**Kick-off: six-axis collaborative arm with two-finger gripper and wrist camera**

The customer rents automation to small workshops by the week. Each unit is moved, knocked and run by a new user every time, so it has to survive that and go back out quickly.

What they need:

- 5 kg at the tool flange, gripper and camera included, at 900 mm from shoulder axis to tool axis. At least 3.4 kg must remain for the part.
- Repeatability of ±0.05 mm.
- Every axis at 150°/s or more. Travel of ±300°, and ±140° at the elbow.
- Flat and round parts up to 80 mm wide without changing jaws, 160 N a jaw, shut within 1 s. The part stays held if power fails.
- People work beside it without a fence. It must notice them near forearm and wrist before contact. The stop function follows ISO 13849-1, category 3, and the arm keeps its pose with power off.
- IP54, against coolant mist and dust.
- Under 30 kg, for two people to lift.
- The depot exchanges any joint with hand tools from a small stock of spares, and repairs outside damage without opening the drives.

Given interfaces:

- Pedestal: four M8 on a 132 mm circle.
- Tool flange: ISO 9409-1-50-4-M6.
- Our cabinet: 48 V DC, 12.5 A continuous, two stop channels, CAN. Ordinary work should average 150 W. There is no compressed air on site.
- Camera: 90 x 25 x 25 mm, two M3 threads 45 mm apart, its own USB cable to the user's computer.

We plan 600 a year. Build cost without the cabinet should stay under 9,000 dollars.

We machine, assemble and test in house. Outside we can call on foundries, forges, moulders for plastic and rubber, sheet-metal and extrusion firms, heat treaters, finishers, board assemblers and the usual catalogue suppliers.

The designer's answer:

**What the load asks of each axis**

I start at the shoulder, because everything hangs on it. I split the 900 mm into 427 for the upper arm, 357 for the forearm and 116 for the wrist. Gripper and camera take about 1.2 kg, which leaves 3.8 kg for the part. With the arm stretched level and the tool pointing down, I estimate 132 N m at the shoulder. With the hand turned outward, the elbow carries about 10.5 kg of part, hand and wrist at 0.52 m and 4.4 kg of forearm at 0.2 m: 62 N m. Wrist 1 is worst in the same pose, at about 17 N m.

That pose also hurts the shoulder. The part then sits at 784 + √(116² + 290²) = 1,096 mm, and the static need rises by about 8 N m, to 140.

**Folding and turning**

A forearm in the same plane as the upper arm would be simple, but at 140° of fold the two would overlap for about the first 150 mm: (60 + 51 x cos 40°) mm / sin 40°. I put the forearm beside the upper arm instead, 116 mm between centrelines. A 120 mm neck and a 102 mm forearm cover then pass with 5 mm between them. The elbow gets ±160° and the other axes ±360°, all limited in software.

Turning that far rules out cables along the outside for supply and signals. Every joint is therefore hollow.

**One joint, two sizes**

A planetary gear is cheaper, but 3 arc minutes of backlash are 0.8 mm at 900 mm. I take strain wave units with a built-in crossed roller bearing. The flexspline is fixed and the 202-tooth rigid gear turns, so the ratio is 101.

- Large: 1.85 N m x 101 x 0.75 = 140 N m rated, 204 peak.
- Small: 0.3 x 101 x 0.75 = 22.7 N m, rated at 22, 34 peak.

At 180°/s the motor runs at 3,030 rpm, and its ceiling is 3,500. Spring-applied brakes on the motor shafts hold 2 x 101 = 202 N m and 0.4 x 101 = 40 N m, above the static loads.

The elbow would be content with a middle size. That would mean a third family of castings, caps, shafts and boards at 600 a year. With three joints of each size I make at least 1,800 of every joint piece, and the depot stocks two kinds of joint. The cost aim decides this, and I accept the heavier elbow.

Inside, the frameless motor sits between gear and brake, on a shaft with a 19 mm bore in the large joint. A still narrower tube, fixed to the output, runs through it. It keeps the wires off the fast shaft and carries the output's encoder ring. That ring is read to 18 bits, a step of 0.02 mm at 900 mm.

**Seams that carry torque and come apart**

All nine structural seams work alike. A spigot enters a socket, and radial countersunk screws lock it without play. Braking hard, with gear friction, puts about 270 N m on a large seam: 270 / 0.048 m / 12 screws = 469 N each, or 53 MPa in an M4. Four dowels clock the seam. They are tight on the spigot's side and have 0.07 mm of room in the socket, because the holes are reamed separately and joints must interchange. An elastic TPU ring hides the screws.

Turning seams have a sprung PTFE lip seal running in a stainless track. Fixed seams have an O-ring, with a 20° lead-in so that its edge isn't cut.

**Castings and covers**

A large joint housing milled from solid would start as 6 kg of aluminium. At 1,800 a year for each size, a gravity die over a sand core pays, in A356. Foot, upper arm and forearm are needed only 600 times, so they are sand cast. The upper arm narrows to 87 mm with 4.5 mm walls. At 270 N m its waist sees 270,000 / 22,900 mm³ = 12 MPa, so strength doesn't set the wall.

For noticing people, a scanner on the floor would need setting up at every site. I line split PC-ABS sleeves on forearm and wrists with copper electrodes. A driven guard foil behind each hides the casting. Each half has its own plug, so a cracked one comes off without opening a drive.

**The hand**

Straight-sliding jaws hold flat parts well but touch round ones along two lines. I use a linkage on each finger. A spring holds the coupler against a stop pin, so the pads move parallel. If the work stops the inner link first, the coupler leaves its pin and the fingertip curls round the part. The opening is 95 mm.

One motor turns a Tr 9 x 1.5 screw, whose nut swings the cranks of both fingers. The nut travels 18.8 mm, or 12.5 turns, which takes 0.6 s at 1,250 rpm before ramps. At 160 N a jaw the screw carries 910 N at half stroke and needs 0.8 N m; the motor peaks at 1.25. With friction of 0.15 the friction angle is 8.8° against a 3.3° helix, so the screw locks. It keeps the part when power fails, and the motor rests while holding, which helps the 150 W.

The cranks are hardened 42CrMo4, because the nut's pins slide in their forks. The other finger links are hard-anodised 6061 to save payload. Rubber wipers bear on the crank drums and close off the greased screw.

**Wires, stop and service**

Supply, stop lines and CAN go from board to board through the hollow axes. Rubber guards grip the bundle at both ends of each joint, so a full turn is spread over 124 mm in the large joints and 114 mm in the small ones. The wrist hangs behind a 5 A fuse.

One stop channel feeds the gate drivers and brake coils. The other lifts the enable pins of the gate drivers for motors and brakes. Losing either makes the six joint motors dead and drops their brakes. On a plain 24 V supply the jaws could still close with 160 N each while the arm stands dead. That supply therefore has to pass two transistors in series on the tool board, one held on by each channel, so that losing either cuts the gripper's motor too. The board must check both at each start. They aren't in the model yet.

The camera keeps its own cable outside, tied to the sleeves with a loop for each wrist joint and one for the elbow. From the upper arm on, the user leads it.

Joints are built and run in aside, then stacked from the foot up: base, shoulder, upper arm, elbow, forearm, wrists, tool end. The long wires are tied to posts while the arms are still open. Wrist 1's cap and the forearm's sleeve go on before wrist 2; the other caps and the wrist sleeves follow, then the hand. To exchange a joint, the depot removes sleeve and cap, pulls the bus plugs, takes the wires out of any plug that must pass a hollow shaft, slides the rings aside and undoes the radial screws of both seams.

**Check against the brief**

- 5 kg at 900 mm: to be tested. With the tool down the estimate is 132 of 140 N m, a margin of only 6%; with the hand turned outward there is none for continuous work. As 140 N m is the gear's limit too, a lighter elbow or a larger shoulder gear and motor have to be worked out before release.
- Part mass: met, 3.8 kg.
- Repeatability: to be tested.
- Speed: met, 180°/s. Travel: met for each joint by itself, ±360° and ±160° at the elbow; the controller must keep the arm off itself and the pedestal.
- Gripper: 95 mm opening, met. 160 N, closing time and hold without power are met by calculation; grip on round parts is to be tested.
- Noticing people, and validation of the category 3 stop, with the gripper's two transistors once they are drawn: to be tested. Freeing a caught finger after a stop: missed. The locked screw keeps the finger as well as the part, and before release it needs a way to be turned back by hand. A key in its front end would be simplest, but what the jaws hold can cover the palm. How a key gets to the screw's hub from the side, through cover and frame, without letting grease out or coolant in, has to be worked out. Pose without power: met, 202 and 40 N m of brake.
- IP54 and 150 W: to be tested. Knocks in use and transport: not shown; the load of a blow on covers, seams and gears has to be calculated, then tested.
- Mass: met, 26.2 kg.
- Pedestal, flange, cabinet and camera interfaces: met, with four clearance holes for M8 on 132 mm, four M6 on 50 mm, 48 V with two stop lines and CAN, and two M3 screws 45 mm apart.
- Depot exchange: hand tools and two kinds of joint, which get the neck seal and cap grommet of their place, met; the time is to be tested. Sleeves come off with the drives closed, met, once wrist 1 is turned aside for the forearm's. A cracked joint cap can't be changed without opening its joint: missed there. The wrists' caps lie under their sleeves, but before release the three large joints need an outer shell over the cap as well, so that the cap can stay shut; the shell's room and the way out for the drive's heat have to be worked out.
- Cost: not costed; the parts list must be priced against the 9,000 dollars before release. Shared joints, casting dies only where 1,800 a year justify them, and laser- or die-cut flat pieces serve it.

Four things needed before release aren't in the model yet: the lighter elbow or larger shoulder gear and motor, the two transistors in the gripper's supply, a way to turn the gripper's screw back by hand, and the outer shells over the large joints' caps.

I know of three weak spots. The large gear's catalogue rating for full life is 87 N m at 2,000 rpm, so a unit rented for heavy work at full stretch will wear its shoulder gear early. That stays open: I must ask the customer for the real duty and work out the life from it, and a larger gear has to go in if it falls short. The camera's cable bends tighter near the ends of wrist travel than long flexing allows, so I treat it as a wear part until its loops are given a gentler way. The twist life of the inner wires still has to be proved.

design.py (build123d, millimetres) builds the pieces and their assembly, and ends with product, the parts list, where each made piece names the folder of its shop programs. Its other words: bodies: what moves as one, the first standing still; joins: how the copies of a body hold; joints: a tree, each at 0 in the pose drawn; stops: copies that meet at the end of a range; loops: pins that close a linkage; couples: gears, screws, belts and cables; springs: their two ends; order: each copy with the way it comes from, and how far; show: about six seconds of the product at work; stands: false if it is held, hung or bolted down; mounted: what a wall, door or bench holds; yearly: how many are made in a year; spec: the ratings, loads, sizes and flows of such a product; drives: what moves each axis; tools: tool points with their payload; harnesses: wires and cables with their ends, holds and runs, cut to length; tolerances: datums, sizes and fits that matter, by piece. Part 1 of 4:

FILE: design.py
"""Six-axis collaborative arm, 5 kg at 900 mm, with sensing sleeves, an adaptive two-finger gripper and a wrist camera."""

import math
from dataclasses import dataclass
from functools import cache

from build123d import *


# ---- Skeleton: the upper arm stands upright, the forearm lies level, the tool points down
SHOULDER_HEIGHT = 147
UPPER_ARM = 427
FOREARM = 357
ARM_OFFSET = 141  # upper arm and J5 beside J1
WRIST_OFFSET = 116
FLANGE_OFFSET = 105
ELBOW_HEIGHT = SHOULDER_HEIGHT + UPPER_ARM
FOREARM_OFFSET = ARM_OFFSET - WRIST_OFFSET
TRAVEL, ELBOW_TRAVEL, ELBOW_BEND, SPEED = 360, 160, 90, 180
RATIO = 101  # 200 teeth on the fixed flexspline, 202 on the rigid gear

# ---- Screws and fits
PITCH = {2: 0.4, 2.5: 0.45, 3: 0.5, 4: 0.7, 5: 0.8, 6: 1, 8: 1.25}
CLEARANCE = {2: 2.4, 2.5: 2.9, 3: 3.4, 4: 4.5, 6: 6.6, 8: 9}
HEAD = {2: 3.8, 2.5: 4.5, 3: 5.5, 4: 7, 6: 10}  # ISO 4762
CONE_HEAD = {3: 5.6, 4: 7.5}  # DIN 965
KEY = {2: 1.5, 2.5: 2, 3: 2.5, 4: 3, 6: 5}
PILOT_PLAY, RUNNING_PLAY, GLUE_PLAY, PRESS = 0.04, 0.04, 0.06, 0.04  # on the diameter
BEARING_PRESS, BEARING_SLIP = 0.006, 0.03  # k5 on shafts; the rear bearing slides until it is bonded under its preload
BEARING_SPLIT = {25: 29, 17: 20.1, 15: 18, 10: 12.5}  # between a ball bearing's two rings, by its bore
LEAD_IN = 0.5

# ---- What all six joints have in common. A joint's z runs from its neck's axis toward its cap, its x along the neck
BAND = 8  # blue ring at each seam; as wide on the upper arm, where it hides the same screws
BAND_STRETCH = 0.6  # on the diameter, so that it hugs the lip and seals the screws
LIP, LIP_SEAT = 13, 2  # a neck's lip beyond its shoulder, and its bore's floor behind it
LIP_GAP = 0.3  # between the lip and the next housing's mouth
GROOVE_AT, GROOVE_WIDTH, GROOVE_DEPTH = 10.5, 2.5, 1.15  # on the lip: a sprung PTFE lip seal where the seam turns, else an O-ring
CORD, SEAL_TRACK = 1.8, (0.8, 5)  # the O-ring; wall and length of the stainless ring that the lip seal runs in
RING_LEAD_IN, RING_LEAD_ANGLE, RING_LEAD_EDGE = 1.5, 20, 0.3  # in the bore that squeezes the O-ring, ISO 3601-2: length, slope, radius of its edges
RING_LEAD_FLARE = RING_LEAD_IN * math.tan(math.radians(RING_LEAD_ANGLE))
DOWELS, DOWEL_SLIP, DOWEL_POSITION = 4, 0.07, 0.04  # in each seam; their room in the socket, and the zone that each hole lies in, on the diameter
SEAM_ANGLE = 24
SEAM_SLOPE = math.tan(math.radians(SEAM_ANGLE))
GASKET, GASKET_GAP, GASKET_WIDTH = 2.5, 1.7, 4  # closed-cell foam, squeezed by a third
CAP_WALL, CAP_EDGE, CAP_BOSS, CAP_WELL, CAP_BOSS_D = 2.2, 3, 8.4, 6.2, 9.2
RIBS, RIB, RIB_TIP, RIB_PLAY, RIB_DRAFT = 8, 1.4, 3, 0.5, 0.01  # their tips centre a cap in its housing
ROUND, SQUARISH = math.sqrt(0.5), 1.2  # fullness of a conic quarter: a circle, and the caps' faces
DISH, DISH_SLOPE, BEZEL = 2.5, 5, 1
STOCK = 1.5  # on cast faces that are machined
SPIGOT, REAR_PLATE, WAVE_SPRING, SEAL_SEAT, LEAD_BUSH = 2, 5, 1.5, 6, 0.75
BOARD, MOUNT, PILLAR_FLATS, PILLAR_STUD = 1.6, 3, 5, 6
PILLAR_ANGLE, MOTOR_LEAD_ANGLE, BRAKE_LEAD_ANGLE, REAR_SCREW_ANGLE = 90, 135, 45, 15
MAGNET_RING, SENSOR_GAP, TUBE_STEP, GUARD, GUARD_RIM, FLEX_WALL = 2, 1.4, 0.6, 4, 1.5, 0.6
CLIP_ROOM, TUBE_NUT, TUBE_PITCH, TUBE_SLIP = 2.5, 3, 0.75, 0.02
TUBE_FLOAT = 0.02  # the tube bearing's outer ring slides in the mount, so that only the crossed roller bearing locates the output
BRIDGE_ROW, HEAT_PAD, SWITCH_HEIGHT = 30, (6, 37), 1  # the large drive's six switches, and the pad that leads their heat into the mount
HEAT_PAD_FREE = 6  # its thickness as bought, before the switches squeeze it
MOTOR_POLE = 2  # length of a pole on the motor's magnet ring, as the AS5304 reads it


@dataclass(frozen=True)
class JointSize:
    """Diameters and lengths of one size of joint, and the stations along its axis that follow from them."""

    name: str
    d: float  # barrel and neck
    front: float  # from the neck's axis to the barrel's mouth
    neck: float  # from the barrel's axis to the neck's shoulder
    seam: float  # where the cap's slanted seam crosses the axis
    top: float
    face: float  # the cap's rounded square
    dish: float
    wall: float
    screw: float
    screws: int
    dowel: float
    socket_d: float  # the neck's bore, which takes an output flange
    ledge: float  # width of that bore's floor
    ledge_depth: float
    gear_d: float
    gear_circle: float
    race_d: float  # between the rings of the crossed roller bearing
    race: float
    brim: float
    spline_d: float
    spline: float
    spline_circle: float
    teeth_d: float
    plate: float
    stator_d: float
    stator_bore: float
    stack: float
    winding: float
    rotor_bore: float
    bearing: tuple  # bore, outside, width
    seal_d: float
    seal: float
    nose_seal: tuple  # bore, outside, width
    circlip: tuple  # groove, thickness
    flats: float  # on both ends of the shaft
    shaft_bore: float
    tube: tuple  # outside, bore
    tube_bearing: tuple
    guard_bore: float  # a little under the bus that it grips
    rear_circle: float
    brake_d: float
    brake: float
    brake_screw: float
    pillar_circle: float
    post: float  # across the flats of the lower pillars
    mount_d: float
    board_gap: float  # from the mount to the drive board
    tracks: tuple  # outside and bore of the motor's magnet ring, outside of the output's

    r = property(lambda j: j.d / 2)
    shoulder_z = property(lambda j: -j.front - BAND)  # the next link's shoulder
    output_z = property(lambda j: 1 - j.front)
    race_z = property(lambda j: j.output_z + j.spline)
    brim_z = property(lambda j: j.race_z + j.race)
    plate_z = property(lambda j: j.brim_z + j.brim)
    seat_z = property(lambda j: j.plate_z + j.plate)
    stack_z = property(lambda j: j.seat_z + SPIGOT + 1 + j.winding)
    rear_z = property(lambda j: j.stack_z + j.stack + j.winding + 1 + SPIGOT)
    front_bearing_z = property(lambda j: j.seat_z + SPIGOT - j.bearing[2])
    spring_z = property(lambda j: j.rear_z + 1)
    rear_bearing_z = property(lambda j: j.spring_z - j.bearing[2])
    seal_z = property(lambda j: j.front_bearing_z - SEAL_SEAT)
    brake_z = property(lambda j: j.rear_z + REAR_PLATE)
    shaft_end_z = property(lambda j: j.brake_z + j.brake + 5)
    track_z = property(lambda j: j.shaft_end_z + 2 + MAGNET_RING)
    encoder_z = property(lambda j: j.track_z + SENSOR_GAP)
    mount_z = property(lambda j: j.encoder_z + BOARD)
    nut_z = property(lambda j: j.mount_z + MOUNT)
    tube_bearing_z = property(lambda j: j.nut_z - j.tube_bearing[2])
    drive_z = property(lambda j: j.nut_z + j.board_gap)
    boss_z = property(lambda j: j.top - CAP_BOSS)
    web_z = property(lambda j: j.output_z - 5)
    flange_z = property(lambda j: j.shoulder_z - LIP_SEAT)
    mouth_d = property(lambda j: j.gear_d + 2 * LIP_GAP)
    rear_bore = property(lambda j: j.stator_d - 3)
    rear_d = property(lambda j: j.rear_circle + 9)
    lead_circle = property(lambda j: j.stator_d - 9)
    lead_hole = property(lambda j: 2.5 * j.screw)
    brake_circle = property(lambda j: j.brake_d - 2.5 * j.brake_screw)
    brim_bore = property(lambda j: j.race_d - 4)
    plug_bore = property(lambda j: j.socket_d - 5 * j.screw)
    nose_d = property(lambda j: j.bearing[0] - 1)
    nose_z = property(lambda j: (j.output_z + 3, j.race_z + 4))
    nose_seal_z = property(lambda j: j.nose_z[0] - CLIP_ROOM - j.nose_seal[2])
    tip_z = property(lambda j: j.nose_seal_z - 0.8)
    tube_seat_z = property(lambda j: j.tip_z - 0.7)
    hub_z = property(lambda j: j.brake_z + j.brake - 8)
    tube_end_z = property(lambda j: j.nut_z + TUBE_NUT)
    seam_screw = property(lambda j: 2 * j.screw + 4)  # lengths of the screws
    gear_screw = property(lambda j: 10 * j.screw)
    output_screw = property(lambda j: 5 * j.screw + 5)
    board_d = property(lambda j: j.pillar_circle + 10)
    encoder_d = property(lambda j: j.tracks[0] + 13)
    pole_circle = property(lambda j: sum(j.tracks[:2]) / 2)
    poles = property(lambda j: round(math.pi * j.pole_circle / MOTOR_POLE))


# Size 25 and size 17 hat-type gear units
LARGE = JointSize("Large", d=120, front=63, neck=70, seam=42, top=83, face=102, dish=68, wall=5, screw=4, screws=12, dowel=4,
                  socket_d=96, ledge=8, ledge_depth=12, gear_d=110, gear_circle=102, race_d=90, race=22, brim=3, spline_d=86, spline=10,
                  spline_circle=77, teeth_d=64, plate=5, stator_d=85, stator_bore=53, stack=18, winding=5, rotor_bore=32,
                  bearing=(25, 37, 7), seal_d=32, seal=4, nose_seal=(22, 28, 4), circlip=(21, 1.2), flats=22.5, shaft_bore=19,
                  tube=(17, 12), tube_bearing=(15, 21, 4), guard_bore=3.5, rear_circle=93, brake_d=71, brake=19, brake_screw=3,
                  pillar_circle=82, post=8, mount_d=78, board_gap=6, tracks=(50, 42, 34.5))
SMALL = JointSize("Small", d=86, front=60, neck=48, seam=36, top=91, face=75, dish=40, wall=4, screw=3, screws=8, dowel=2,
                  socket_d=68, ledge=5, ledge_depth=8.5, gear_d=80, gear_circle=74, race_d=64, race=16, brim=2.5, spline_d=61, spline=8,
                  spline_circle=54, teeth_d=44, plate=4.5, stator_d=50, stator_bore=31, stack=14, winding=4, rotor_bore=21,
                  bearing=(17, 26, 5), seal_d=23, seal=3, nose_seal=(14, 20, 3), circlip=(13.4, 1), flats=15, shaft_bore=12,
                  tube=(11, 7), tube_bearing=(10, 15, 4), guard_bore=2.6, rear_circle=58, brake_d=38, brake=14, brake_screw=2,
                  pillar_circle=56, post=6, mount_d=56, board_gap=16, tracks=(44, 38, 30))

FOOT_D, FOOT_FLANGE, FOOT_CIRCLE, FOOT_WAIST, FOOT_BORE = 149, 15, 132, 112, 96
BOLT_SEAT = (FOOT_CIRCLE - 17, FOOT_FLANGE - 1, FOOT_FLANGE + 7)  # for M8 heads on ISO 7089 washers: inner diameter, from, to
FOOT_HEIGHT = SHOULDER_HEIGHT + LARGE.shoulder_z
FOOT_PLATE_D, FOOT_PLATE, FOOT_RECESS, FOOT_PLATE_CIRCLE = 100, 2, 5.5, 89  # the wall stands on the sole, outside the recess
FOOT_BOSS, EARTH_Z = (11, 12), 18
INLET_HEIGHT, INLET_FACE, INLET_THREAD, INLET_D, INLET_DEPTH, EARTH_LUG = 40, 54, 20, 27, 8, 1

# ---- Upper arm and forearm: (distance along the link, diameter)
ARM_WALL = 4.5
UPPER_ARM_HALF = UPPER_ARM / 2 - LARGE.neck - BAND
UPPER_ARM_ROWS = [(0, 87), (45, 92), (90, 106), (120, 116), (UPPER_ARM_HALF, LARGE.d)]  # from the waist
FOREARM_ROWS = [(70, 84), (200, 76), (FOREARM - SMALL.neck - BAND, SMALL.d)]  # under the sleeve
FLARE_ROWS = [(8, 116), (30, 109), (50, 96), FOREARM_ROWS[0]]  # height of the neck that leaves the root
ROOT_LENGTH, ROOT_FACE, ROOT_END_WALL, ROOT_OPENING = 96, 110, 8, 60
TIE_POST, TIE_POST_AT, END_POST = 45, 36, 30  # the bus is tied to posts in the root and in the open ends of both arms
FOREARM_AXIS = WRIST_OFFSET + LARGE.shoulder_z  # behind the root's shoulder

# ---- Sleeves: hard half shells, each lined with an electrode that senses a person before it touches. Behind it lies a guard foil on foam,
# which is driven like the electrode and hides the casting from it, so that a shell that shifts reads the same
SLEEVE_WALL, SLEEVE_PLAY, SLEEVE_DRAFT = 2, 0.1, math.tan(math.radians(1))
WRIST_SLEEVE_D, WRIST_SLEEVE_NECK, WRIST_SLEEVE_SHOULDER, WRIST_SLEEVE_TOP = 102, 53.5, 56, 101
WRIST_SLEEVE_FACE, WRIST_SLEEVE_EDGE, WRIST_SLEEVE_DOME, WRIST_SLEEVE_LINE = 94, 7, (58, 3), -55
CROWN_LINE = (93.3, 94.5)  # fine groove round the wrist sleeve's crown: across its root, z
PANEL, PANEL_WIDTH, PANEL_Z, PANEL_CORNER = 0.8, 76, (17, 93), 14  # raised on the wrist sleeve's back
FOREARM_SLEEVE_ROWS = [(72, 102), (205, 93), (FOREARM_ROWS[-1][0], 100.5)]
FLUTE_D, FLUTE_DEPTH, FLUTE_SLANT, FLUTE_STEP, FLUTE_AT = 30, 0.5, -30, 11, 34
SLEEVE_SCREW, SLEEVE_PILOT, LUG_GRIP, LUG_SCREW_IN, POCKET = (2.2, 9.5), 1.7, 3, 3.4, 4.8
LUG_D = (7.4, 4.6)  # round a screw's head, and round its thread
WRIST_SCREWS_Z = (-54.5, 62)
FOREARM_LUGS = [(50.2, 84), (48.6, 112), (48.9, 280)]  # the sleeve's radius, and the distance along the link
HOOKS_Z, HOOK_X, HOOK_WIDTH, HOOK, HOOK_REACH, BARB = (-32, 0, 32), -47, 5, 1.3, 8, 0.8  # in the wrist sleeve's back seam
TABS_Z, TAB = (-16, 16), 3  # between the hooks
# The forearm's sleeve clears the raw casting all round. It rides on foam pads, squeezed 28 and 39%, and a pin keys each half
CASTING_PLAY, SLEEVE_PAD, SLEEVE_PADS = 1.2, (25, 10, 8), [(angle, z) for z in (125, 235) for angle in (45, 135)]
SLEEVE_KEY, SLEEVE_KEY_AT, KEY_BOSS = (5, 10), 180, (8.4, 5.2)
FOIL, GUARD_FOIL, LINING_MARGIN, LINING_WINDOW = 0.1, 1.1, 1.5, 10  # margin to the seam and to all that stands on the shell
WRIST_FOIL, FOREARM_FOIL = (36, -55), (77, 274)  # on the wrist: its reach toward the neck, and its lower edge; on the forearm: stations
WRIST_PLUG, FOREARM_PLUG, PIGTAIL = (112, 42), (90, 238), (26, 40)  # angle and z of a half's plug; from there to the glue on the shell, and to the solder
LEAD_NOTCH, SKIN_GROMMET = (5, 4), (7, 1, 10)  # for the electrodes' leads: width and depth; hole, bores and rim
SKIN_LEAD, SKIN_CIRCLE, SKIN_LEADS = 1.13, 3.6, (4, 2, 2)  # each lead is squeezed in a bore of its own; their number on each wrist
TURRET = (14, 2)  # lifts that grommet out of the cap's dish
TIE_HOLE, TIE_BRIDGE = 3, 8  # pairs of holes for the ties of the camera's cable
WRIST_TIES, FOREARM_TIE = [(65, 66, 90), (90, 2, 27)], (10, FOREARM_SLEEVE_ROWS[1][0], 37)  # angle about the sleeve, z, and the pair's slant
STRAP_WIDTH, STRAP, STRAP_HEIGHT, USB_D = 22, 1.5, 347, 3.6

# ---- Tool end and hand. Their z runs from the tool flange toward the fingertips, their y toward the camera
TOOL_D, TOOL_FLOOR, TOOL_PORT_Z, TOOL_PORT_FACE, PORT_THREAD, BUTTON_THREAD = 85, 9, -18, 41, 8, 12
PORT_DEPTH, PORT_NOSE, PLUG_ELBOW, PLUG_DROP, USB_PLUG = 9, 10, 22, 26, 32
PORT_FLAT, PORT_PLAY, PORT_WALL, PORT_SEAT, PORT_SEAT_R = 3.4, 0.1, 3.5, 12, 16  # the flat that clocks the socket, from its axis; the wall and the seat behind it
PORT_FLANGE, PORT_NUT, PORT_MOUTH, PORT_KEY = (11, 2.5), (10, 2.5), (6, 5), (1.2, 0.6)  # M8, IEC 61076-2-104
TOOL_LENGTH = FLANGE_OFFSET + SMALL.shoulder_z
TOOL_LINE = (TOOL_D - 0.6, -27, -26.5)  # fine groove under the band: root, from, to
TOOL_HOLLOW = 70
USB_LOCK, USB_EAR = 15, 6  # the USB-C plug's two M2 lock screws, and the flange that they hold
FLANGE_D, FLANGE_RIM, FLANGE_CIRCLE, FLANGE_RECESS, FLANGE_RECESS_DEPTH, FLANGE_DOWEL = 63, 3, 50, 31.5, 6, 6  # ISO 9409-1-50-4-M6
TOOL_BOARD_D, TOOL_BOARD_SCREWS, SPACER = 54, [(20, -8), (-20, 8)], 4
ADAPTER, ADAPTER_D, ADAPTER_BORE, ADAPTER_SPIGOT = 10, 70, 24, 3
CAMERA_PLATE, CAMERA_PLATE_D, CAMERA_NECK = 4, 86, 24
CAMERA, CAMERA_Y, CAMERA_SCREWS, CAMERA_BLOCK = (90, 25, 25), 60, 45, (64, 20, 13)  # the camera takes 3 mm of its M3 screws
CAMERA_SEAM, CAMERA_VENT = 8, (68, 1.8, 1.5)  # a slot in each long side: length, width, depth
BLOCK_RECESS = (56, 9, 1)  # in the block's front
BASE_Z = ADAPTER + CAMERA_PLATE
CAMERA_Z = BASE_Z + CAMERA_BLOCK[2]
BASE, BASE_D, TONGUE, TONGUE_RAMP = 10, 75, (45, 24, 9), 2.5
FRAME_Z = BASE_Z + BASE
FRAME, FRAME_SLOT, FRAME_CORNER, FRAME_EDGE = 34, 20.8, 4.5, 1
FRAME_SCREWS, FRAME_SCREW_Z, FRAME_SCREW_SEAT = 12, FRAME_Z + 5, TONGUE[0] / 2 + 8
BULKHEAD_Z, BULKHEAD, SLOT_Z, WELL, WELL_CORNER = 87, 5, 99, 44, 8  # the screw's hub runs in a well of grease under the slot
PALM_Z, PALM, PALM_EDGE, PALM_GROOVE = 139, (52, 9), 0.8, (10, 0.5)
WINDOW_ROWS = [(25, BULKHEAD_Z), (25, 67), (35, 55), (35, 41.5), (TONGUE[0] / 2, 41.5), (TONGUE[0] / 2, FRAME_Z)]  # for motor and wires
FRAME_ROWS = [(42, FRAME_Z), (42, 58), (32, 70), (32, 102), (37, 112), (37, 124), (PALM[0] / 2, PALM_Z)]  # half width, z
COVER_WIDTH, COVER_HEIGHT, COVER_WALL, COVER_ARCH_Z, COVER_EDGE = 64, 15, 2, 87, 2
COVER_SCREWS = [(x, z) for x in (-26, 26) for z in (37, 92)]
COVER_FLANK = [(40.5, FRAME_Z + 0.2), (40.5, 57), (COVER_WIDTH / 2, 67)]  # half width, z: the bevel runs on down over the frame's legs
COVER_POCKETS, COVER_CORNER = [(58, 43, 87), (40, 32, 107)], 4.4  # width, from, to
COVER_GASKET, COVER_GAP, COVER_FOOT = 1.5, 1, 5.6  # closed-cell foam, squeezed by a third when the cover's four feet meet the frame
SILL, SILL_Z, SILL_SINK = (46.5, 6, 6.5), FRAME_Z + 3.5, 1  # a foam bar between the frame's legs, squeezed by a quarter between gasket and tongue
KEY_PLUG = (4, 6)  # a screw that shuts the hole through which the set screw is tightened
PALM_SCREWS = [(x, y) for x in (-10, 10) for y in (-(FRAME + FRAME_SLOT) / 4, (FRAME + FRAME_SLOT) / 4)]
GROMMET_Z, GROMMET_HOLE, TOOL_CABLE_D = 49.5, 7, 4.2
GRIP_MOTOR, GRIP_GEAR, GRIP_MOTOR_PILOT, GRIP_MOTOR_SCREWS, GRIP_SHAFT_D = (43, 27), (32, 26.5), 14, 26, 6  # diameter and length of each
GRIP_MOTOR_Z = BULKHEAD_Z - GRIP_GEAR[1] - GRIP_MOTOR[1]
GRIP_BOARD, GRIP_BOARD_Z, GRIP_BOARD_SCREWS = [(57, -21.5, 2.5), (38, -21.5, 22.5)], 83, [(-14.5, 12), (14.5, 12)]  # width, from, to
LEAD_SCREW, LEAD, LEAD_HUB, HUB_WASHER = 9, 1.5, (19, 8), (20, 14, 1.5)  # Tr 9 x 1.5 with the flanks of ISO 2904; the nut centres on the screw's crests
HUB_SPRING = 1  # fitted height of the wave spring under that washer, which takes up the +-0.3 that the stack may stray
NUT, NUT_PIN_X, NUT_PIN, NUT_PIN_PRESS = (27, 14, 12), 9, 4, 0.03
# 160 N on each jaw are 910 N on the lead screw, which a collar and a needle thrust bearing lead into the palm;
# in opening, its hub bears on the sprung washer
JOURNAL, THRUST_D, THRUST, THRUST_WASHER, THRUST_SEAT, COLLAR, END_BUSH = 5, 15, 4, 1, 3, 3, (7, 4)
THRUST_Z = PALM_Z + THRUST_SEAT - THRUST
COLLAR_Z = THRUST_Z - COLLAR

# ---- Finger linkage, as (x, z) of the right finger, open. A spring holds the coupler against a stop pin in the crank: the two then
# swing as one bar of a parallelogram, and the pads stay parallel. Where the work stops the inner link first, the coupler leaves
# the pin and the fingertip curls round the work. The lines of coupler and inner link cross 9 to 16 beyond the tip pin, so a force
# on the pad's middle (23) presses the coupler onto the pin at every opening, with 3 to 7 N m at 160 N
OPENING, FINGER_END = 95, 202
PIN, LINK, LINK_GAP, CRANK, COUPLER = 5, 4, 0.2, 3, 14
LINK_LENGTH, LINK_ANGLE, CRANK_LENGTH, COUPLER_LENGTH = 57, 50, 31, 57
LINK_WIDTH, LINK_WEB, WEB_CORNER, EYE = 11, (27, 49, 4), 3, 11  # the web between the inner link's legs: from, to, thickness
CURL = 11.9  # of the coupler at half stroke, until it meets the floor of the tip carrier's slot
KNUCKLE = Vector(17.5, 125)
CRANK_OFFSET, HEEL = Vector(10, -6), 15.5  # from the tip pin: the heel pin, and the middle of the carrier's round end
FINGERTIP, PAD, POST = (6, 20, 34), 2, (5, 20)
HUB_D, HUB_SEAT, HUB_PLAY, PIN_HEAD, CLIP_GROOVE = 20, 7, 0.03, (7, 1.2), (3.2, 0.65)
# Hub and cranks make a drum as wide as the frame's slot. A wiper on the slot's floor and one under the palm bear on it,
# and shut the screw and its grease in
WIPER_X, WIPER_HEIGHT, WIPER_BLADE, WIPER_FOOT, WIPER_SQUEEZE = 24.2, 10.8, (2.6, 1), (6.5, 1.5), 0.3
FORK_X, KNUCKLE_STUD, KNUCKLE_HEAD = 4.5, 6, 8  # floor of the tip carrier's slot; thread and head of the inner links' pivots
FINGER_SCREWS, FINGER_SCREW_Z, COUPLER_BELLY = 10, 15.5, (20, 7)
COUPLER_POCKET = (40, 16, 8, 1.5)  # in its outer face: middle, length, width, depth
STOP_AT, STOP_SEAT = 14, (6, 1)  # along the coupler's inner edge; diameter and depth of the hollow that bears on the pin
SPRING_SLOT = (7.5, 7)  # floor and width of the slot in the coupler's eye
SPRING_WIRE, SPRING_R, SPRING_PITCH, SPRING_TURNS, SPRING_PRELOAD = 1.2, 3.8, 1.25, 3, 25  # 90 N mm on the stop pin
SPRING_LEGS = (17, 8.5)  # behind the stop pin, and on the edge of the slot's floor


def polar(radius, angle):
    return Vector(radius * math.cos(math.radians(angle)), radius * math.sin(math.radians(angle)))


def corner(a, b, opposite):
    """The angle between two sides of a triangle."""
    return math.degrees(math.acos((a**2 + b**2 - opposite**2) / (2 * a * b)))


def heading(point):
    return math.degrees(math.atan2(point.Y, point.X))


TIP_PIN = KNUCKLE + polar(LINK_LENGTH, 90 - LINK_ANGLE)
PIVOT, HEEL_PIN = KNUCKLE + CRANK_OFFSET, TIP_PIN + CRANK_OFFSET
CRANK_SWING = LINK_ANGLE - math.degrees(math.asin((TIP_PIN.X - OPENING / 2 - KNUCKLE.X) / LINK_LENGTH))
CRANK_OPEN = 90 - LINK_ANGLE - corner(CRANK_LENGTH, LINK_LENGTH, COUPLER_LENGTH)
CRANK_PIN = PIVOT + polar(CRANK_LENGTH, CRANK_OPEN)
KNEE = 180 - corner(CRANK_LENGTH, COUPLER_LENGTH, LINK_LENGTH)  # from the crank's direction to the coupler's
STOP_PIN, STOP_HOLLOW = (Vector(STOP_AT, (LINK_WIDTH + d) / 2 - STOP_SEAT[1]).rotate(Axis.Z, heading(Vector(*COUPLER_BELLY))) for d in (PIN, STOP_SEAT[0]))  # seen from the coupler
NUT_TRAVEL = 2 * (PIVOT.X - NUT_PIN_X) * math.tan(math.radians(CRANK_SWING / 2))
NUT_Z = PIVOT.Y + NUT_TRAVEL / 2
POST_X = OPENING / 2 + PAD + FINGERTIP[0] - TIP_PIN.X  # the fingertip's seat, from the tip pin

# ---- The bus sockets on the drive boards, and what the pins of each plug carry, in their order
BUS_SOCKETS = {LARGE: [(14, 0), (-38.5, -5)], SMALL: [(18, 0), (-16, -5.5)]}
GRIP_SOCKET = Vector(0, -12.6)
SOCKET_PEG, SOCKET_PEG_AT, GRIP_PEG_AT = 3, (5.82, 5.35), (0, -4.32)  # Micro-Fit 3.0, right-angled
# A pin of ground or CAN stands between the motor rail and either stop line
BUS = {LARGE: ["+48V", "+48V", "GND", "SAFE_A", "CANH", "SAFE_B", "+48V_WRIST", "+48V", "GND", "GND", "CANL", None],
       SMALL: ["+48V_WRIST", "CANH", "SAFE_A", "GND", "CANL", "SAFE_B"]}
STOP_LINES, CAN_LINES = ["SAFE_A", "SAFE_B"], ["CANH", "CANL"]
CAN_PAIR = 1.75  # across two twisted AWG26 wires
PHASES = ["PHASE_U", "PHASE_V", "PHASE_W"]
BRAKE_LINES = ["SAFE_A", "BRAKE"]
COUNT_LINES = ["MOTOR_A", "MOTOR_B"]  # the motor encoder's quadrature pair
ENCODER_LINES = ["+5V", "GND", "SCK", "MISO", "MOSI", "CS_OUTPUT", *COUNT_LINES]
TOOL_LINES = ["RS485_A", "RS485_B", "IN2", "IN1", "+24V", "OUT2", "OUT1", "GND"]
BUTTON_LINES = ["BUTTON", "GND"]
GRIPPER_LINES = ["+24V", "GND", "RS485_A", "RS485_B"]
HALL_LINES = ["+12V", "GND", "HALL_U", "HALL_V", "HALL_W"]

# ---- Where the joints and the hand stand
J1 = Plane((0, 0, SHOULDER_HEIGHT), (1, 0, 0), (0, 0, 1))
J2 = Plane((ARM_OFFSET, 0, SHOULDER_HEIGHT), (0, 0, 1), (1, 0, 0))
J3 = Plane((ARM_OFFSET, 0, ELBOW_HEIGHT), (0, 0, -1), (1, 0, 0))
J4 = Plane((FOREARM_OFFSET, -FOREARM, ELBOW_HEIGHT), (0, 1, 0), (-1, 0, 0))
J5 = Plane((ARM_OFFSET, -FOREARM, ELBOW_HEIGHT), (-1, 0, 0), (0, 1, 0))
J6 = Plane((ARM_OFFSET, -FOREARM - WRIST_OFFSET, ELBOW_HEIGHT), (0, 1, 0), (0, 0, 1))
ROOT = Plane(J3.offset(LARGE.shoulder_z).origin, (0, -1, 0), (1, 0, 0))
HAND = Plane(J6.offset(-FLANGE_OFFSET).origin, (1, 0, 0), (0, 0, -1))
FOREARM_LINE = Plane((0, 0, -FOREARM_AXIS), (0, 0, -1), (1, 0, 0))  # in the forearm: z from the elbow toward the wrist


# ---------------------------------------------------------------- Features that many pieces share

CUT = Mode.SUBTRACT


def chamfered(profile):
    """The corners of a closed profile of (r, z), or (r, z, chamfer)."""
    corners = []
    for before, (r, z, *chamfer), after in zip([profile[-1], *profile], profile, [*profile[1:], profile[0]]):
        ways = [(Vector(*other[:2]) - Vector(r, z)).normalized() * chamfer[0] for other in (before, after)] if chamfer else [Vector()]
        corners += [(r + way.X, z + way.Y) for way in ways]
    return corners


def turn(profile, on=Plane.XY, mode=Mode.ADD, radius=0):
    """Revolves a profile about a plane's z; radius rounds its corners off the axis."""
    with BuildSketch(Plane(on.origin, on.x_dir, -on.y_dir)) as section:
        with BuildLine():
            Polyline(chamfered(profile), close=True)
        make_face()
        if radius:
            fillet([v for v in section.vertices() if v.X > 0], radius)
    revolve(section.sketch, Axis(on.origin, on.z_dir), mode=mode)


def ring(outside, bore, z0, z1, on=Plane.XY, mode=Mode.ADD):
    turn([(bore / 2, z0), (outside / 2, z0), (outside / 2, z1), (bore / 2, z1)], on, mode)


def facing(z, way=1):
    """The plane at z that looks up or down."""
    return Plane((0, 0, z), (1, 0, 0), (0, 0, way))


def spots(on, points):
    return [Plane(on.from_local_coords(Vector(*point)), on.x_dir, on.z_dir) for point in points]


def circle_of(on, d, count, start=0):
    return spots(on, [polar(d / 2, start + 360 * k / count) for k in range(count)])


def round_about(on, d, z, count):
    """Planes that look outward from a cylinder, half a step off its x."""
    ways = [on.from_local_coords(polar(1, 360 * (k + 0.5) / count)) - on.origin for k in range(count)]
    return [Plane(on.offset(z).origin + way * d / 2, on.z_dir, way) for way in ways]


@dataclass
class Holes:
    """Like holes, each under a plane that looks out of the piece."""

    places: list
    d: float
    depth: float
    kind: str = "drill"  # or tap, ream
    through: bool = False
    counterbore: tuple = None  # diameter, depth
    fine: float = None  # pitch, if not that of the coarse metric thread
    cone: bool = False  # the counterbore ends in a 90 degree seat

    pitch = property(lambda h: h.fine or PITCH[h.d])
    drill_d = property(lambda h: h.d if h.kind == "drill" else round(h.d - (h.pitch if h.kind == "tap" else 0.2 if h.d < 13 else 0.5) + 0.001, 1))
    drill_depth = property(lambda h: h.depth + (0 if h.through or h.kind == "drill" else 1 if h.kind == "ream" else 3 * h.pitch))
    seats = property(lambda h: [p.offset(-h.counterbore[1] if h.counterbore else 0).location for p in h.places])


def clear_holes(places, screw, depth, sunk=0):
    return Holes(places, CLEARANCE[screw], depth, through=True, counterbore=(HEAD[screw] + 0.5, sunk) if sunk else None)


def drill(table):
    """Cuts a table of holes; a blind thread or reamed hole has its drilled run-out and point."""
    cutters = []
    for h in table.values():
        steps = [(h.d / 2, 0.5), (h.d / 2, -h.depth)]
        if h.counterbore:
            steps[:1] = [(h.counterbore[0] / 2, 3), (h.counterbore[0] / 2, -h.counterbore[1]), (h.d / 2, -h.counterbore[1] - h.cone * (h.counterbore[0] - h.d) / 2)]
        if h.drill_depth > h.depth:
            steps += [(h.drill_d / 2, -h.depth), (h.drill_d / 2, -h.drill_depth)]
        with BuildPart(mode=Mode.PRIVATE) as cutter:
            turn([(0, steps[0][1]), *steps, (0, -h.drill_depth - (0 if h.through else 0.18 * h.drill_d))])
        cutters += [place * cutter.part for place in h.places]
    add(cutters, mode=CUT)


def quarters(across, z, slope=0):
    """Corner points of the four conic quarters of a circle or rounded square."""
    a = across / 2
    return [[(x, y, z + slope * x) for x, y in ((u * a, 0), (u * a, v * a), (0, v * a))] for u in (1, -1) for v in (1, -1)]


def rounded_square(across, z=0, slope=0, fullness=SQUARISH):
    return Face(Wire([Edge.make_bezier(*quarter, weights=[1, fullness, 1]) for quarter in quarters(across, z, slope)]))


def blended(*spans):
    """A solid along z. Each span runs from its first row (across, z, slope, fullness) to its last, guided by one between."""
    faces = [rounded_square(*spans[0][0]), rounded_square(*spans[-1][-1])]
    for rows in spans:
        faces += [Face.make_bezier_surface(list(net), [[1, row[3], 1] for row in rows]) for net in zip(*(quarters(*row[:3]) for row in rows))]
    return Solid(Shell(faces)).fix()


def crown(d, z0, across, z1, slope=0, edge=0, fullness=ROUND, dome=None):
    """A barrel's end: from a circle, which may be cut on a slant, to a rounded square with a round edge, and a dome (across."""
    brow, face = (across, z1 - edge, 0, SQUARISH), (across - 2 * edge, z1, 0, SQUARISH)
    spans = [[(d, z0, slope, fullness), (d + (across - d) / 4, (z0 + z1 - edge) / 2, slope / 2, fullness + (SQUARISH - fullness) / 6), brow]]
    if edge:
        spans.append([brow, (across - edge / 3, z1, 0, SQUARISH), face])
    if dome:
        foot = (dome[0], z1 + dome[1] / 3, 0, ROUND)
        spans += [[face, foot], [foot, (dome[0] / 2, z1 + dome[1], 0, ROUND), (2, z1 + dome[1], 0, ROUND)]]
    return blended(*spans)


def dish(across, z, depth=DISH):
    """The hollow in a face at z; it runs on above the face."""
    return blended([(across + 3, z + depth, 0, SQUARISH), (across - 2, z - depth, 0, SQUARISH), (across - 2 * DISH_SLOPE, z - depth, 0, SQUARISH)])


def tee(r, front, neck, top, slope=0):
    """A barrel along z that flows without a crease into a neck of the same radius along x."""
    weights, faces = [1, ROUND, 1], []
    ends = {-1: lambda x: -front, 1: lambda x: top + slope * x}
    for side in (1, -1):
        quarter = [(r, 0), (r, side * r), (0, side * r)]
        throats = [[[(x, y, end(x)), (x, y, way * x), (neck, y, way * x)] for x, y in quarter] for way, end in ends.items()]
        back = [[(-x, y, end(-x)) for end in ends.values()] for x, y in quarter]
        faces += [Face.make_bezier_surface(net, [[w] * len(net[0]) for w in weights]) for net in (*throats, back)]
        faces.append(Face(Wire([Edge.make_bezier(*net[-1]) for net in (*throats, back)])))
    faces += [rounded_square(2 * r, -front, 0, ROUND), rounded_square(2 * r, top, slope, ROUND), Plane.YZ * rounded_square(2 * r, neck, 0, ROUND)]
    return Solid(Shell(faces)).fix()


def waisted(rows, less=0, on=Plane.XY):
    """A round body through rows of (z, diameter), thinner by less on each side."""
    points = [(d / 2 - less, z) for z, d in rows]
    with BuildPart() as body:
        with BuildSketch(Plane(on.origin, on.x_dir, -on.y_dir)):
            with BuildLine():
                Spline(points)
                Polyline(points[-1], (0, rows[-1][0]), (0, rows[0][0]), points[0])
            make_face()
        revolve(axis=Axis(on.origin, on.z_dir))
    return body.part


def radius_at(rows, z):
    return Edge.make_spline([Vector(d / 2, station) for station, d in rows]).find_intersection_points(Axis((0, z, 0), (1, 0, 0)))[0].X


def on_tube(angle, z):
    """The plane that touches the forearm's tube, with its x along the link."""
    before, r, after = (radius_at(FOREARM_ROWS, z + step) for step in (-1, 0, 1))
    return Plane(Rot(Z=angle) * Plane((r, 0, z), (after - before, 0, 2), (2, 0, before - after)).location)


# ---------------------------------------------------------------- The skin, from which castings and covers are cut


def housing_skin(j):
    return tee(j.r, j.front, j.neck, j.seam, SEAM_SLOPE)


def seam_plane(j):
    return Plane((0, 0, j.seam), (1, 0, SEAM_SLOPE), (-SEAM_SLOPE, 0, 1))


def cap_rim_z(j):
    return j.seam + GASKET_GAP * math.hypot(1, SEAM_SLOPE)


def upper_arm_skin(less=0):
    return waisted([(-z, d) for z, d in UPPER_ARM_ROWS[:0:-1]] + UPPER_ARM_ROWS, less)


def forearm_skin(less=0):
    """The root, about the elbow's axis z, and the tube that flares out of it along x."""
    with BuildPart() as body:
        add(crown(LARGE.d - 2 * less, 0, ROOT_FACE - 2 * less, -ROOT_LENGTH))
        for along, height in FLARE_ROWS:
            with BuildSketch(FOREARM_LINE.offset(along)):
                Circle(FOREARM_ROWS[0][1] / 2 - less)
                if height > FOREARM_ROWS[0][1]:
                    scale(by=(1, (height - 2 * less) / (FOREARM_ROWS[0][1] - 2 * less), 1))
        loft()
        add(waisted(FOREARM_ROWS, less, FOREARM_LINE))
    return body.part


def foot_skin():
    with BuildPart() as body:
        add(waisted([(FOOT_FLANGE, FOOT_WAIST + 4), (INLET_HEIGHT, FOOT_WAIST), (FOOT_HEIGHT, LARGE.d)]))
        turn([(0, 0), (FOOT_D / 2, 0), (FOOT_D / 2, FOOT_FLANGE, 1.5), (FOOT_WAIST / 2 + 3, FOOT_FLANGE + 3.5), (FOOT_WAIST / 2, FOOT_FLANGE + 9), (0, FOOT_FLANGE + 9)])
    return body.part


def drafted(start, end, along=Vector(0, 0, 1), way=1):
    """A slab between two stations. Its faces close in (way 1) or part (-1) to both sides of the parting at y = 0."""
    lean = way * 60 * SLEEVE_DRAFT
    with BuildPart() as slab:
        with BuildSketch(Plane((0, 0, 0), (0, 1, 0), Vector(0, 1, 0).cross(along))):
            Polygon((0, start), (60, start + lean), (60, end - lean), (0, end), (-60, end - lean), (-60, start + lean), align=None)
        extrude(amount=150, both=True)
    return slab.part


def wrist_sleeve_skin(less=0):
    with BuildPart() as body:
        add(tee(WRIST_SLEEVE_D / 2 - less, SMALL.front + 1 - less, WRIST_SLEEVE_NECK + 1 - less, WRIST_SLEEVE_SHOULDER))
        add(crown(WRIST_SLEEVE_D - 2 * less, WRIST_SLEEVE_SHOULDER, WRIST_SLEEVE_FACE - 2 * less, WRIST_SLEEVE_TOP - less, edge=WRIST_SLEEVE_EDGE - less, dome=WRIST_SLEEVE_DOME))
        add(drafted(less - SMALL.front, 120), mode=Mode.INTERSECT)
        add(drafted(-120, WRIST_SLEEVE_NECK - less, Vector(1, 0, 0)), mode=Mode.INTERSECT)
    return body.part


def forearm_sleeve_skin(less=0):
    with BuildPart() as body:
        add(waisted(FOREARM_SLEEVE_ROWS, less))
        add(drafted(FOREARM_SLEEVE_ROWS[0][0] + less + SLEEVE_PLAY, FOREARM_SLEEVE_ROWS[-1][0] - less - SLEEVE_PLAY), mode=Mode.INTERSECT)
    return body.part


# ---------------------------------------------------------------- Seams
# Every link meets the next in the same way: a socket with a lip, a plug in it, and under the blue band a ring of radial screws,
# whose cone heads seat without play and carry the torque of drive and brake. Four dowels, tight in the plug and a slip fit in the socket,
# clock the seam and back the screws in a crash. "on" lies in the socket's shoulder and looks toward the plug


def neck_plane(j):
    return Plane((j.neck, 0, 0), (0, 0, 1), (1, 0, 0))


def dowel_spots(j, on):
    return circle_of(on.offset(-LIP_SEAT), j.socket_d - j.ledge, DOWELS, 90 / j.screws)


def add_socket(j, on):
    r = j.gear_d / 2
    turn([(0, -1), (r, -1), (r, LIP, LEAD_IN), (0, LIP)], on)
    ring(j.d, j.gear_d - 2 * GROOVE_DEPTH, GROOVE_AT - GROOVE_WIDTH / 2, GROOVE_AT + GROOVE_WIDTH / 2, on, CUT)
    turn([(0, -LIP_SEAT), (j.socket_d / 2, -LIP_SEAT), (j.socket_d / 2, LIP - LEAD_IN), (j.socket_d / 2 + 2 * LEAD_IN, LIP + LEAD_IN), (0, LIP + LEAD_IN)], on, CUT)


def socket_holes(j, on):
    return {"seam screws": Holes(round_about(on, j.gear_d, BAND / 2, j.screws), j.screw + 0.2, (j.gear_d - j.socket_d) / 2 + 0.5, through=True,
                                 counterbore=(CONE_HEAD[j.screw] + 0.2, j.screw), cone=True),
            "seam dowels": Holes(dowel_spots(j, on), j.dowel + DOWEL_SLIP, 1.5 * j.dowel + 0.5, "ream")}


def add_plug(j, on):
    """A spigot, and round it the skirt that slides over the lip's O-ring."""
    r, bore, mouth = (j.socket_d - PILOT_PLAY) / 2, j.mouth_d / 2, j.mouth_d / 2 + RING_LEAD_FLARE
    turn([(0, 0), (mouth + 1, 0), (mouth + 1, BAND), (mouth, BAND), (bore, BAND + RING_LEAD_IN), (bore, LIP), (0, LIP)], on, CUT, RING_LEAD_EDGE)
    ring(j.mouth_d, 0, 0, LIP + 0.5, on, CUT)
    turn([(0, -LIP_SEAT), (r, -LIP_SEAT, LEAD_IN), (r, LIP + 1), (0, LIP + 1)], on)


def plug_holes(j, on, through=True, end=""):
    depth = (j.socket_d - j.plug_bore) / 2 + 0.5
    return {f"seam screws{end}": Holes(round_about(on, j.socket_d, BAND / 2, j.screws), j.screw, depth, "tap", through),
            f"seam dowels{end}": Holes([spot.reverse() for spot in dowel_spots(j, on)], j.dowel, 1.5 * j.dowel, "ream")}


def end_post_holes(j, on, end=""):
    """A thread in a plug's wall, between two seam screws, for the post that the bus is tied to."""
    return {f"end post{end}": Holes(round_about(on, j.socket_d, BAND / 2, 1), 3, (j.socket_d - j.plug_bore) / 2 + 0.5, "tap", True)}


def end_post_seat(j, on):
    return round_about(on, math.sqrt(j.plug_bore**2 - PILLAR_FLATS**2), BAND / 2, 1)[0].reverse()


def core_socket(j, on):
    """Shapes a casting's room at a socket: the ledge stays, and the bore keeps its stock."""
    r, bore = j.socket_d / 2 - j.ledge, j.socket_d / 2 - STOCK
    turn([(r, -j.ledge_depth, 1), (j.r + 5, -j.ledge_depth), (j.r + 5, LIP), (r, LIP)], on, CUT)
    turn([(0, -LIP_SEAT - 2), (r, -LIP_SEAT - 2), (r, STOCK - LIP_SEAT), (bore, STOCK - LIP_SEAT, 1), (bore, LIP + 5), (0, LIP + 5)], on)


def core_plug(j, on):
    """Shapes a casting's room at a plug: the wall swells to take the threads."""
    r = j.plug_bore / 2
    turn([(r, 0), (j.r, 0), (j.r, LIP + 6 + (j.r - r) / 2), (r, LIP + 3, 2)], on, CUT)
    ring(j.plug_bore, 0, -LIP_SEAT - 5, BAND + 1, on)


def make_band(j):
    """An elastic ring, stretched over the housing and let into the seam."""
    with BuildPart() as band:
        bore = (j.gear_d - BAND_STRETCH) / 2
        turn([(bore, 0), (j.r, 0, 0.4), (j.r, BAND - 0.4, 0.4), (bore, BAND - 0.4)])
    return band.part


def make_seam_seal(j):
    with BuildPart() as seal:
        Torus(j.gear_d / 2 - GROOVE_DEPTH + CORD / 2, CORD / 2)
    return seal.part


def make_lip_seal(j):
    """A U of PTFE that opens toward the outside; the spring in it presses its lips into the groove and onto the track."""
    root, tip, half = j.gear_d / 2 - GROOVE_DEPTH, j.mouth_d / 2, GROOVE_WIDTH / 2 - 0.15
    with BuildPart() as seal:
        turn([(root, -half), (root + 0.35, -half), (root + 0.45, 0.4), (tip - 0.45, 0.4), (tip - 0.35, -half), (tip, -half), (tip, 0.4 - half), (tip - 0.15, half), (root, half)])
    return seal.part


def seal_track_profile(j):
    bore, r, end = j.mouth_d / 2, j.mouth_d / 2 + SEAL_TRACK[0] - GLUE_PLAY / 2, SEAL_TRACK[1] - j.front
    return [(bore, -j.front, 0.4), (r, -j.front), (r, end), (bore, end)]


def make_seal_track(j):
    with BuildPart() as track:
        turn(seal_track_profile(j))
    return track.part

# ---------------------------------------------------------------- Castings


@cache
def housing_room(j):
    """The cored room: a bulkhead across the barrel takes the stator, and the cable passes it on the neck's side"""
    mouth, bore, inner = j.mouth_d / 2 - STOCK, j.rear_bore / 2 - STOCK, j.r - j.wall
    # The small bulkhead has a gutter all round, above the gear's screws
    rim = [(inner + 1, j.rear_z + STOCK), (inner + 1, j.seat_z + 18)] if j is LARGE else [(j.rear_d / 2 - 1, j.rear_z + STOCK), (j.rear_d / 2 - 1, j.seat_z + 13, 2)]
    with BuildPart() as room:
        add(tee(inner, j.front + 3, j.neck - 1, j.seam + 3, SEAM_SLOPE))
        turn([(mouth, -j.front - 5), (mouth, j.seat_z - STOCK, 2), (bore, j.seat_z - STOCK, 1), (bore, j.rear_z + STOCK, 1), *rim, (j.r, j.seat_z + 12), (j.r, -j.front - 5)], mode=CUT)
        core_socket(j, neck_plane(j))
    return room.part


def housing_holes(j):
    grip = j.seat_z - j.race_z
    return {"gear screws": Holes(circle_of(facing(j.seat_z, -1), j.gear_circle, j.screws), j.screw, j.gear_screw - grip + 1.5, "tap"),
            "rear plate screws": Holes(circle_of(facing(j.rear_z), j.rear_circle, 4, REAR_SCREW_ANGLE), j.screw, j.seam_screw - REAR_PLATE + 1.5, "tap"),
            **socket_holes(j, neck_plane(j))}


def make_housing(j):
    with BuildPart() as housing:
        add(housing_skin(j))
        add_socket(j, neck_plane(j))
        add(housing_room(j), mode=CUT)
        stop_z, track, track_z = j.stack_z + j.stack, j.mouth_d / 2 + SEAL_TRACK[0], SEAL_TRACK[1] - j.front
        turn([(0, -j.front - 0.3), (track + 0.6, -j.front - 0.3), (track, 0.3 - j.front), (track, track_z), (j.mouth_d / 2, track_z), (j.mouth_d / 2, j.seat_z),
              (j.stator_d / 2, j.seat_z, LEAD_IN), (j.stator_d / 2, stop_z), (j.rear_bore / 2, stop_z), (j.rear_bore / 2, j.rear_z), (j.rear_d / 2 + 1, j.rear_z),
              (j.rear_d / 2 + 1, j.rear_z + 2 * STOCK), (0, j.rear_z + 2 * STOCK)], mode=CUT)
        drill(housing_holes(j))
    return housing.part


UPPER_ARM_ENDS = {" below": facing(-UPPER_ARM_HALF - BAND), " above": facing(UPPER_ARM_HALF + BAND, -1)}


@cache
def upper_arm_room():
    with BuildPart() as room:
        add(upper_arm_skin(ARM_WALL))
        for end in UPPER_ARM_ENDS.values():
            core_plug(LARGE, end)
    return room.part


def upper_arm_holes():
    return {name: holes for end, on in UPPER_ARM_ENDS.items() for name, holes in (plug_holes(LARGE, on, end=end) | end_post_holes(LARGE, on, end)).items()}


def make_upper_arm():
    with BuildPart() as arm:
        add(upper_arm_skin())
        for end in UPPER_ARM_ENDS.values():
            add_plug(LARGE, end)
        add(upper_arm_room(), mode=CUT)
        drill(upper_arm_holes())
    return arm.part


FOREARM_END = FOREARM_LINE.offset(FOREARM - SMALL.neck).reverse()
ROOT_END = facing(-ROOT_LENGTH, -1)
TIE_POST_SPOT = spots(ROOT_END, [(TIE_POST_AT, 0)])[0]
KEY_SPOTS = round_about(Plane(FOREARM_LINE.location * Rot(Z=90)), 2 * radius_at(FOREARM_ROWS, SLEEVE_KEY_AT), SLEEVE_KEY_AT, 2)


@cache
def forearm_room():
    with BuildPart() as room:
        add(forearm_skin(ARM_WALL))
        core_socket(LARGE, Plane.XY)
        core_plug(SMALL, FOREARM_END)
        ring(LARGE.d + 10, 0, -ROOT_END_WALL, 1, ROOT_END, CUT)
        ring(ROOT_OPENING, 0, -ROOT_END_WALL - 1, 5, ROOT_END)
    return room.part


def forearm_holes():
    return {**socket_holes(LARGE, Plane.XY), **plug_holes(SMALL, FOREARM_END, end=" at the wrist"), **end_post_holes(SMALL, FOREARM_END),
            "cap screws": Holes(circle_of(ROOT_END, LARGE.pillar_circle, 3, PILLAR_ANGLE), 3, ROOT_END_WALL + 0.5, "tap", True),
            "sleeve keys": Holes(KEY_SPOTS, SLEEVE_KEY[0] - PRESS / 2, ARM_WALL + 0.5, "ream", True),
            "tie post": Holes([TIE_POST_SPOT], 3, ROOT_END_WALL + 0.5, "tap", True)}


def make_forearm():
    with BuildPart() as arm:
        add(forearm_skin())
        add_socket(LARGE, Plane.XY)
        add_plug(SMALL, FOREARM_END)
        add(forearm_room(), mode=CUT)
        drill(forearm_holes())
    return arm.part


FOOT_TOP = facing(FOOT_HEIGHT)
FOOT_SOLE = facing(0, -1)
INLET = Plane((0, INLET_FACE, INLET_HEIGHT), (1, 0, 0), (0, 1, 0))
EARTH = spots(facing(EARTH_Z, -1), [(FOOT_BORE / 2 - 5, 0)])[0]


@cache
def foot_room():
    with BuildPart() as room:
        ring(FOOT_BORE, 0, -5, FOOT_HEIGHT - 1)
        core_socket(LARGE, FOOT_TOP)
        with BuildSketch(EARTH):  # boss for the earth screw
            SlotCenterPoint((4, 0), (0, 0), FOOT_BOSS[0])
        extrude(amount=-FOOT_BOSS[1], mode=CUT)
        with BuildSketch(facing(FOOT_RECESS - STOCK)), PolarLocations(FOOT_PLATE_CIRCLE / 2, 4, 45):  # and for those of the plate
            SlotCenterPoint((4, 0), (0, 0), FOOT_BOSS[0])
        extrude(amount=FOOT_BOSS[1] + STOCK, mode=CUT)
    return room.part


def foot_holes():
    wall = INLET_FACE - FOOT_BORE / 2
    return {**socket_holes(LARGE, FOOT_TOP),
            "mounting holes": clear_holes(circle_of(FOOT_SOLE, FOOT_CIRCLE, 4, 45), 8, BOLT_SEAT[1]),
            "mounting dowels": Holes(circle_of(FOOT_SOLE, FOOT_CIRCLE, 2), 8, 7, "ream"),
            "plate screws": Holes(circle_of(FOOT_SOLE.offset(-FOOT_RECESS), FOOT_PLATE_CIRCLE, 4, 45), 3, 7, "tap"),
            "earth screw": Holes([EARTH], 4, 8, "tap"),
            "inlet": Holes([INLET.offset(3)], INLET_THREAD, wall + 5, "tap", True, (INLET_D + 1, 3), fine=1.5)}


def make_foot():
    with BuildPart() as foot:
        add(foot_skin())
        add_socket(LARGE, FOOT_TOP)
        add(foot_room(), mode=CUT)
        ring(FOOT_PLATE_D + 1, 0, 0, FOOT_RECESS, mode=CUT)
        ring(FOOT_D + 1, *BOLT_SEAT, mode=CUT)
        drill(foot_holes())
    return foot.part


def make_foot_plate():
    with BuildPart() as plate:
        ring(FOOT_PLATE_D, 0, 0, FOOT_PLATE)
        drill({"screws": clear_holes(circle_of(facing(FOOT_PLATE), FOOT_PLATE_CIRCLE, 4, 45), 3, FOOT_PLATE)})
    return plate.part


# ---------------------------------------------------------------- Caps and sleeves: each is a form less a room


def pillar_spots(j, z):
    return circle_of(facing(z), j.pillar_circle, 3, PILLAR_ANGLE)


BEZEL_ACROSS = (LARGE.face - 2 * CAP_EDGE - 1, LARGE.dish + 2)


def shape_cap_face(j, top):
    """The dish, the three screw wells and, on the large caps, the bed of the bezel that hides them."""
    add(dish(j.dish, top), mode=CUT)
    if j is LARGE:
        beds = [blended([(across, top - BEZEL, 0, SQUARISH), (across + way * 0.2, top + BEZEL, 0, SQUARISH)]) for across, way in zip(BEZEL_ACROSS, (1, -1))]
        add(beds[0] - beds[1], mode=CUT)
    for spot in pillar_spots(j, top - CAP_BOSS):
        turn([(0, -1), (1.8, -1), (1.8, 2), (CAP_WELL / 2 - 0.15, 2), (CAP_WELL / 2, CAP_BOSS + 1), (0, CAP_BOSS + 1)], spot, CUT)


def shape_cap_ceiling(j, top):
    add(dish(j.dish + CAP_WALL, top - BEZEL - CAP_WALL, DISH - BEZEL), mode=CUT)
    for spot in pillar_spots(j, top - CAP_BOSS):
        turn([(0, 0), (CAP_BOSS_D / 2 - 0.2, 0), (CAP_BOSS_D / 2, CAP_BOSS), (0, CAP_BOSS)], spot, CUT)


def leave_ribs(j):
    inner = j.board_d / 2 + 1.5
    with BuildPart(mode=Mode.PRIVATE) as rib:
        for z in (j.seam - SEAM_SLOPE * j.r - 2 * RIB_TIP, j.top):
            grown = 2 * RIB_DRAFT * (z - j.seam)
            with BuildSketch(facing(z)), Locations((inner + 10, 0)):
                Rectangle(20 + grown, RIB + grown)
        loft()
    with PolarLocations(0, RIBS, 180 / RIBS):
        add(rib.part, mode=CUT)


SKIN_GROMMET_Z = SMALL.top - DISH + TURRET[1]


def add_turret(d, z):
    turn([(0, z - 0.5), (d / 2 + 0.5, z - 0.5), (d / 2, z + TURRET[1]), (0, z + TURRET[1])])


@cache
def cap_bodies(j):
    pilot, rim = j.d - 2 * (j.wall + RIB_PLAY), cap_rim_z(j)
    slanted = lambda *rows: blended([(d, z, SEAM_SLOPE, ROUND) for d, z in rows])
    with BuildPart() as form:
        add(crown(j.d, rim, j.face, j.top, SEAM_SLOPE, CAP_EDGE))
        add(slanted((pilot - LEAD_IN, j.seam - RIB_TIP), (pilot + LEAD_IN, rim + 1)))
        shape_cap_face(j, j.top)
        if j is SMALL:
            add_turret(TURRET[0], j.top - DISH)
            ring(SKIN_GROMMET[0], 0, SKIN_GROMMET_Z - CAP_WALL - 1, j.top, mode=CUT)
    with BuildPart() as room:
        add(crown(j.d - 2 * CAP_WALL, rim - 1, j.face - 2 * CAP_WALL, j.top - BEZEL - CAP_WALL, SEAM_SLOPE, 1))
        add(slanted((pilot + 2, j.seam - RIB_TIP - 1), (pilot + 2, rim - 0.5)))
        shape_cap_ceiling(j, j.top)
        if j is SMALL:
            add_turret(TURRET[0] - 2 * CAP_WALL, j.top - DISH - CAP_WALL)
        leave_ribs(j)
    return form.part, room.part


@cache
def root_cap_bodies():
    """Its bosses stand on the casting, inside the gasket."""
    with BuildPart() as form:
        add(crown(ROOT_FACE, GASKET_GAP, ROOT_FACE - 3, CAP_BOSS, edge=CAP_EDGE + 1, fullness=SQUARISH))
        ring(LARGE.pillar_circle + CAP_BOSS_D + 2, 0, 0, GASKET_GAP + 1)
        shape_cap_face(LARGE, CAP_BOSS)
    with BuildPart() as room:
        add(crown(ROOT_FACE - 2 * CAP_WALL, -1, ROOT_FACE - 3 - 2 * CAP_WALL, CAP_BOSS - BEZEL - CAP_WALL, edge=1.5, fullness=SQUARISH))
        shape_cap_ceiling(LARGE, CAP_BOSS)
    return form.part, room.part


def shell(form, room, side=0):
    with BuildPart() as cover:
        add(form)
        add(room, mode=CUT)
        if side:
            Box(1000, 200, 1000, align=(Align.CENTER, Align.MAX if side > 0 else Align.MIN, Align.CENTER), mode=CUT)
    return cover.part


def make_cap(j):
    return shell(*cap_bodies(j))


def make_root_cap():
    return shell(*root_cap_bodies())


def make_bezel():
    with BuildPart() as bezel:
        extrude(rounded_square(BEZEL_ACROSS[0] - 0.5), BEZEL, (0, 0, 1))
        extrude(rounded_square(BEZEL_ACROSS[1] + 0.5), BEZEL, (0, 0, 1), mode=CUT)
    return bezel.part


def make_gasket(j):
    with BuildPart() as gasket:
        with BuildSketch():
            for less, mode in ((0.3, Mode.ADD), (0.3 + GASKET_WIDTH, CUT)):
                Ellipse(j.r * math.hypot(1, SEAM_SLOPE) - less, j.r - less, mode=mode)
        extrude(amount=GASKET)
    return gasket.part


def make_root_gasket():
    with BuildPart() as gasket:
        extrude(rounded_square(ROOT_FACE - 0.6), GASKET, (0, 0, 1))
        extrude(rounded_square(ROOT_FACE - 0.6 - 2 * GASKET_WIDTH), GASKET, (0, 0, 1), mode=CUT)
    return gasket.part


def cut_flutes(r, z, angles, taper=0):
    """Slanted scallops round a sleeve. They stop short of the parting"""
    places = [Rot(Z=angle) * Pos(r, 0, z) * Rot(Y=-taper) * Pos(X=FLUTE_D / 2 - FLUTE_DEPTH) * Rot(X=FLUTE_SLANT) * Rot(Z=90) for angle in angles]
    with Locations(*places):
        Cylinder(FLUTE_D / 2, 50, mode=CUT)


def across_seam(lugs, side=1):
    """Seats for the heads of a sleeve's screws."""
    return [Plane((x - math.copysign(LUG_SCREW_IN, x), side * LUG_GRIP, z), (0, 0, 1), (0, side, 0)) for x, z in lugs]


def cut_pockets(lugs):
    """Round-ended channels that lead to the screws' heads."""
    for seat in across_seam(lugs):
        with BuildSketch(seat) as channel:
            SlotCenterPoint((0, math.copysign(POCKET, seat.origin.X)), (0, 0), POCKET)
        extrude(channel.sketch, 30, taper=-1, mode=CUT)


def leave_lugs(lugs, side, heads):
    """Shapes a sleeve's room: bosses with a clear hole under the heads, or else with a pilot hole in which the screws form their thread."""
    r, hole, depth = (LUG_D[0] / 2, SLEEVE_SCREW[0] + 0.3, LUG_GRIP) if heads else (LUG_D[1] / 2, SLEEVE_PILOT, SLEEVE_SCREW[1] - LUG_GRIP + 1)
    for seat in across_seam(lugs, side):
        turn([(0, 0), (r, 0), (r + 30 * SLEEVE_DRAFT, 30), (0, 30)], seat.offset(-LUG_GRIP), CUT)
        ring(hole, 0, 0, depth, seat.offset(-LUG_GRIP))


WRIST_LUGS = [(WRIST_SLEEVE_D / 2, z) for z in WRIST_SCREWS_Z]
FOREARM_HEAD_LUGS = [(-r, z) for r, z in FOREARM_LUGS]
KEY_SEAT = Plane((0, radius_at(FOREARM_ROWS, SLEEVE_KEY_AT), SLEEVE_KEY_AT), (0, 0, 1), (0, 1, 0))
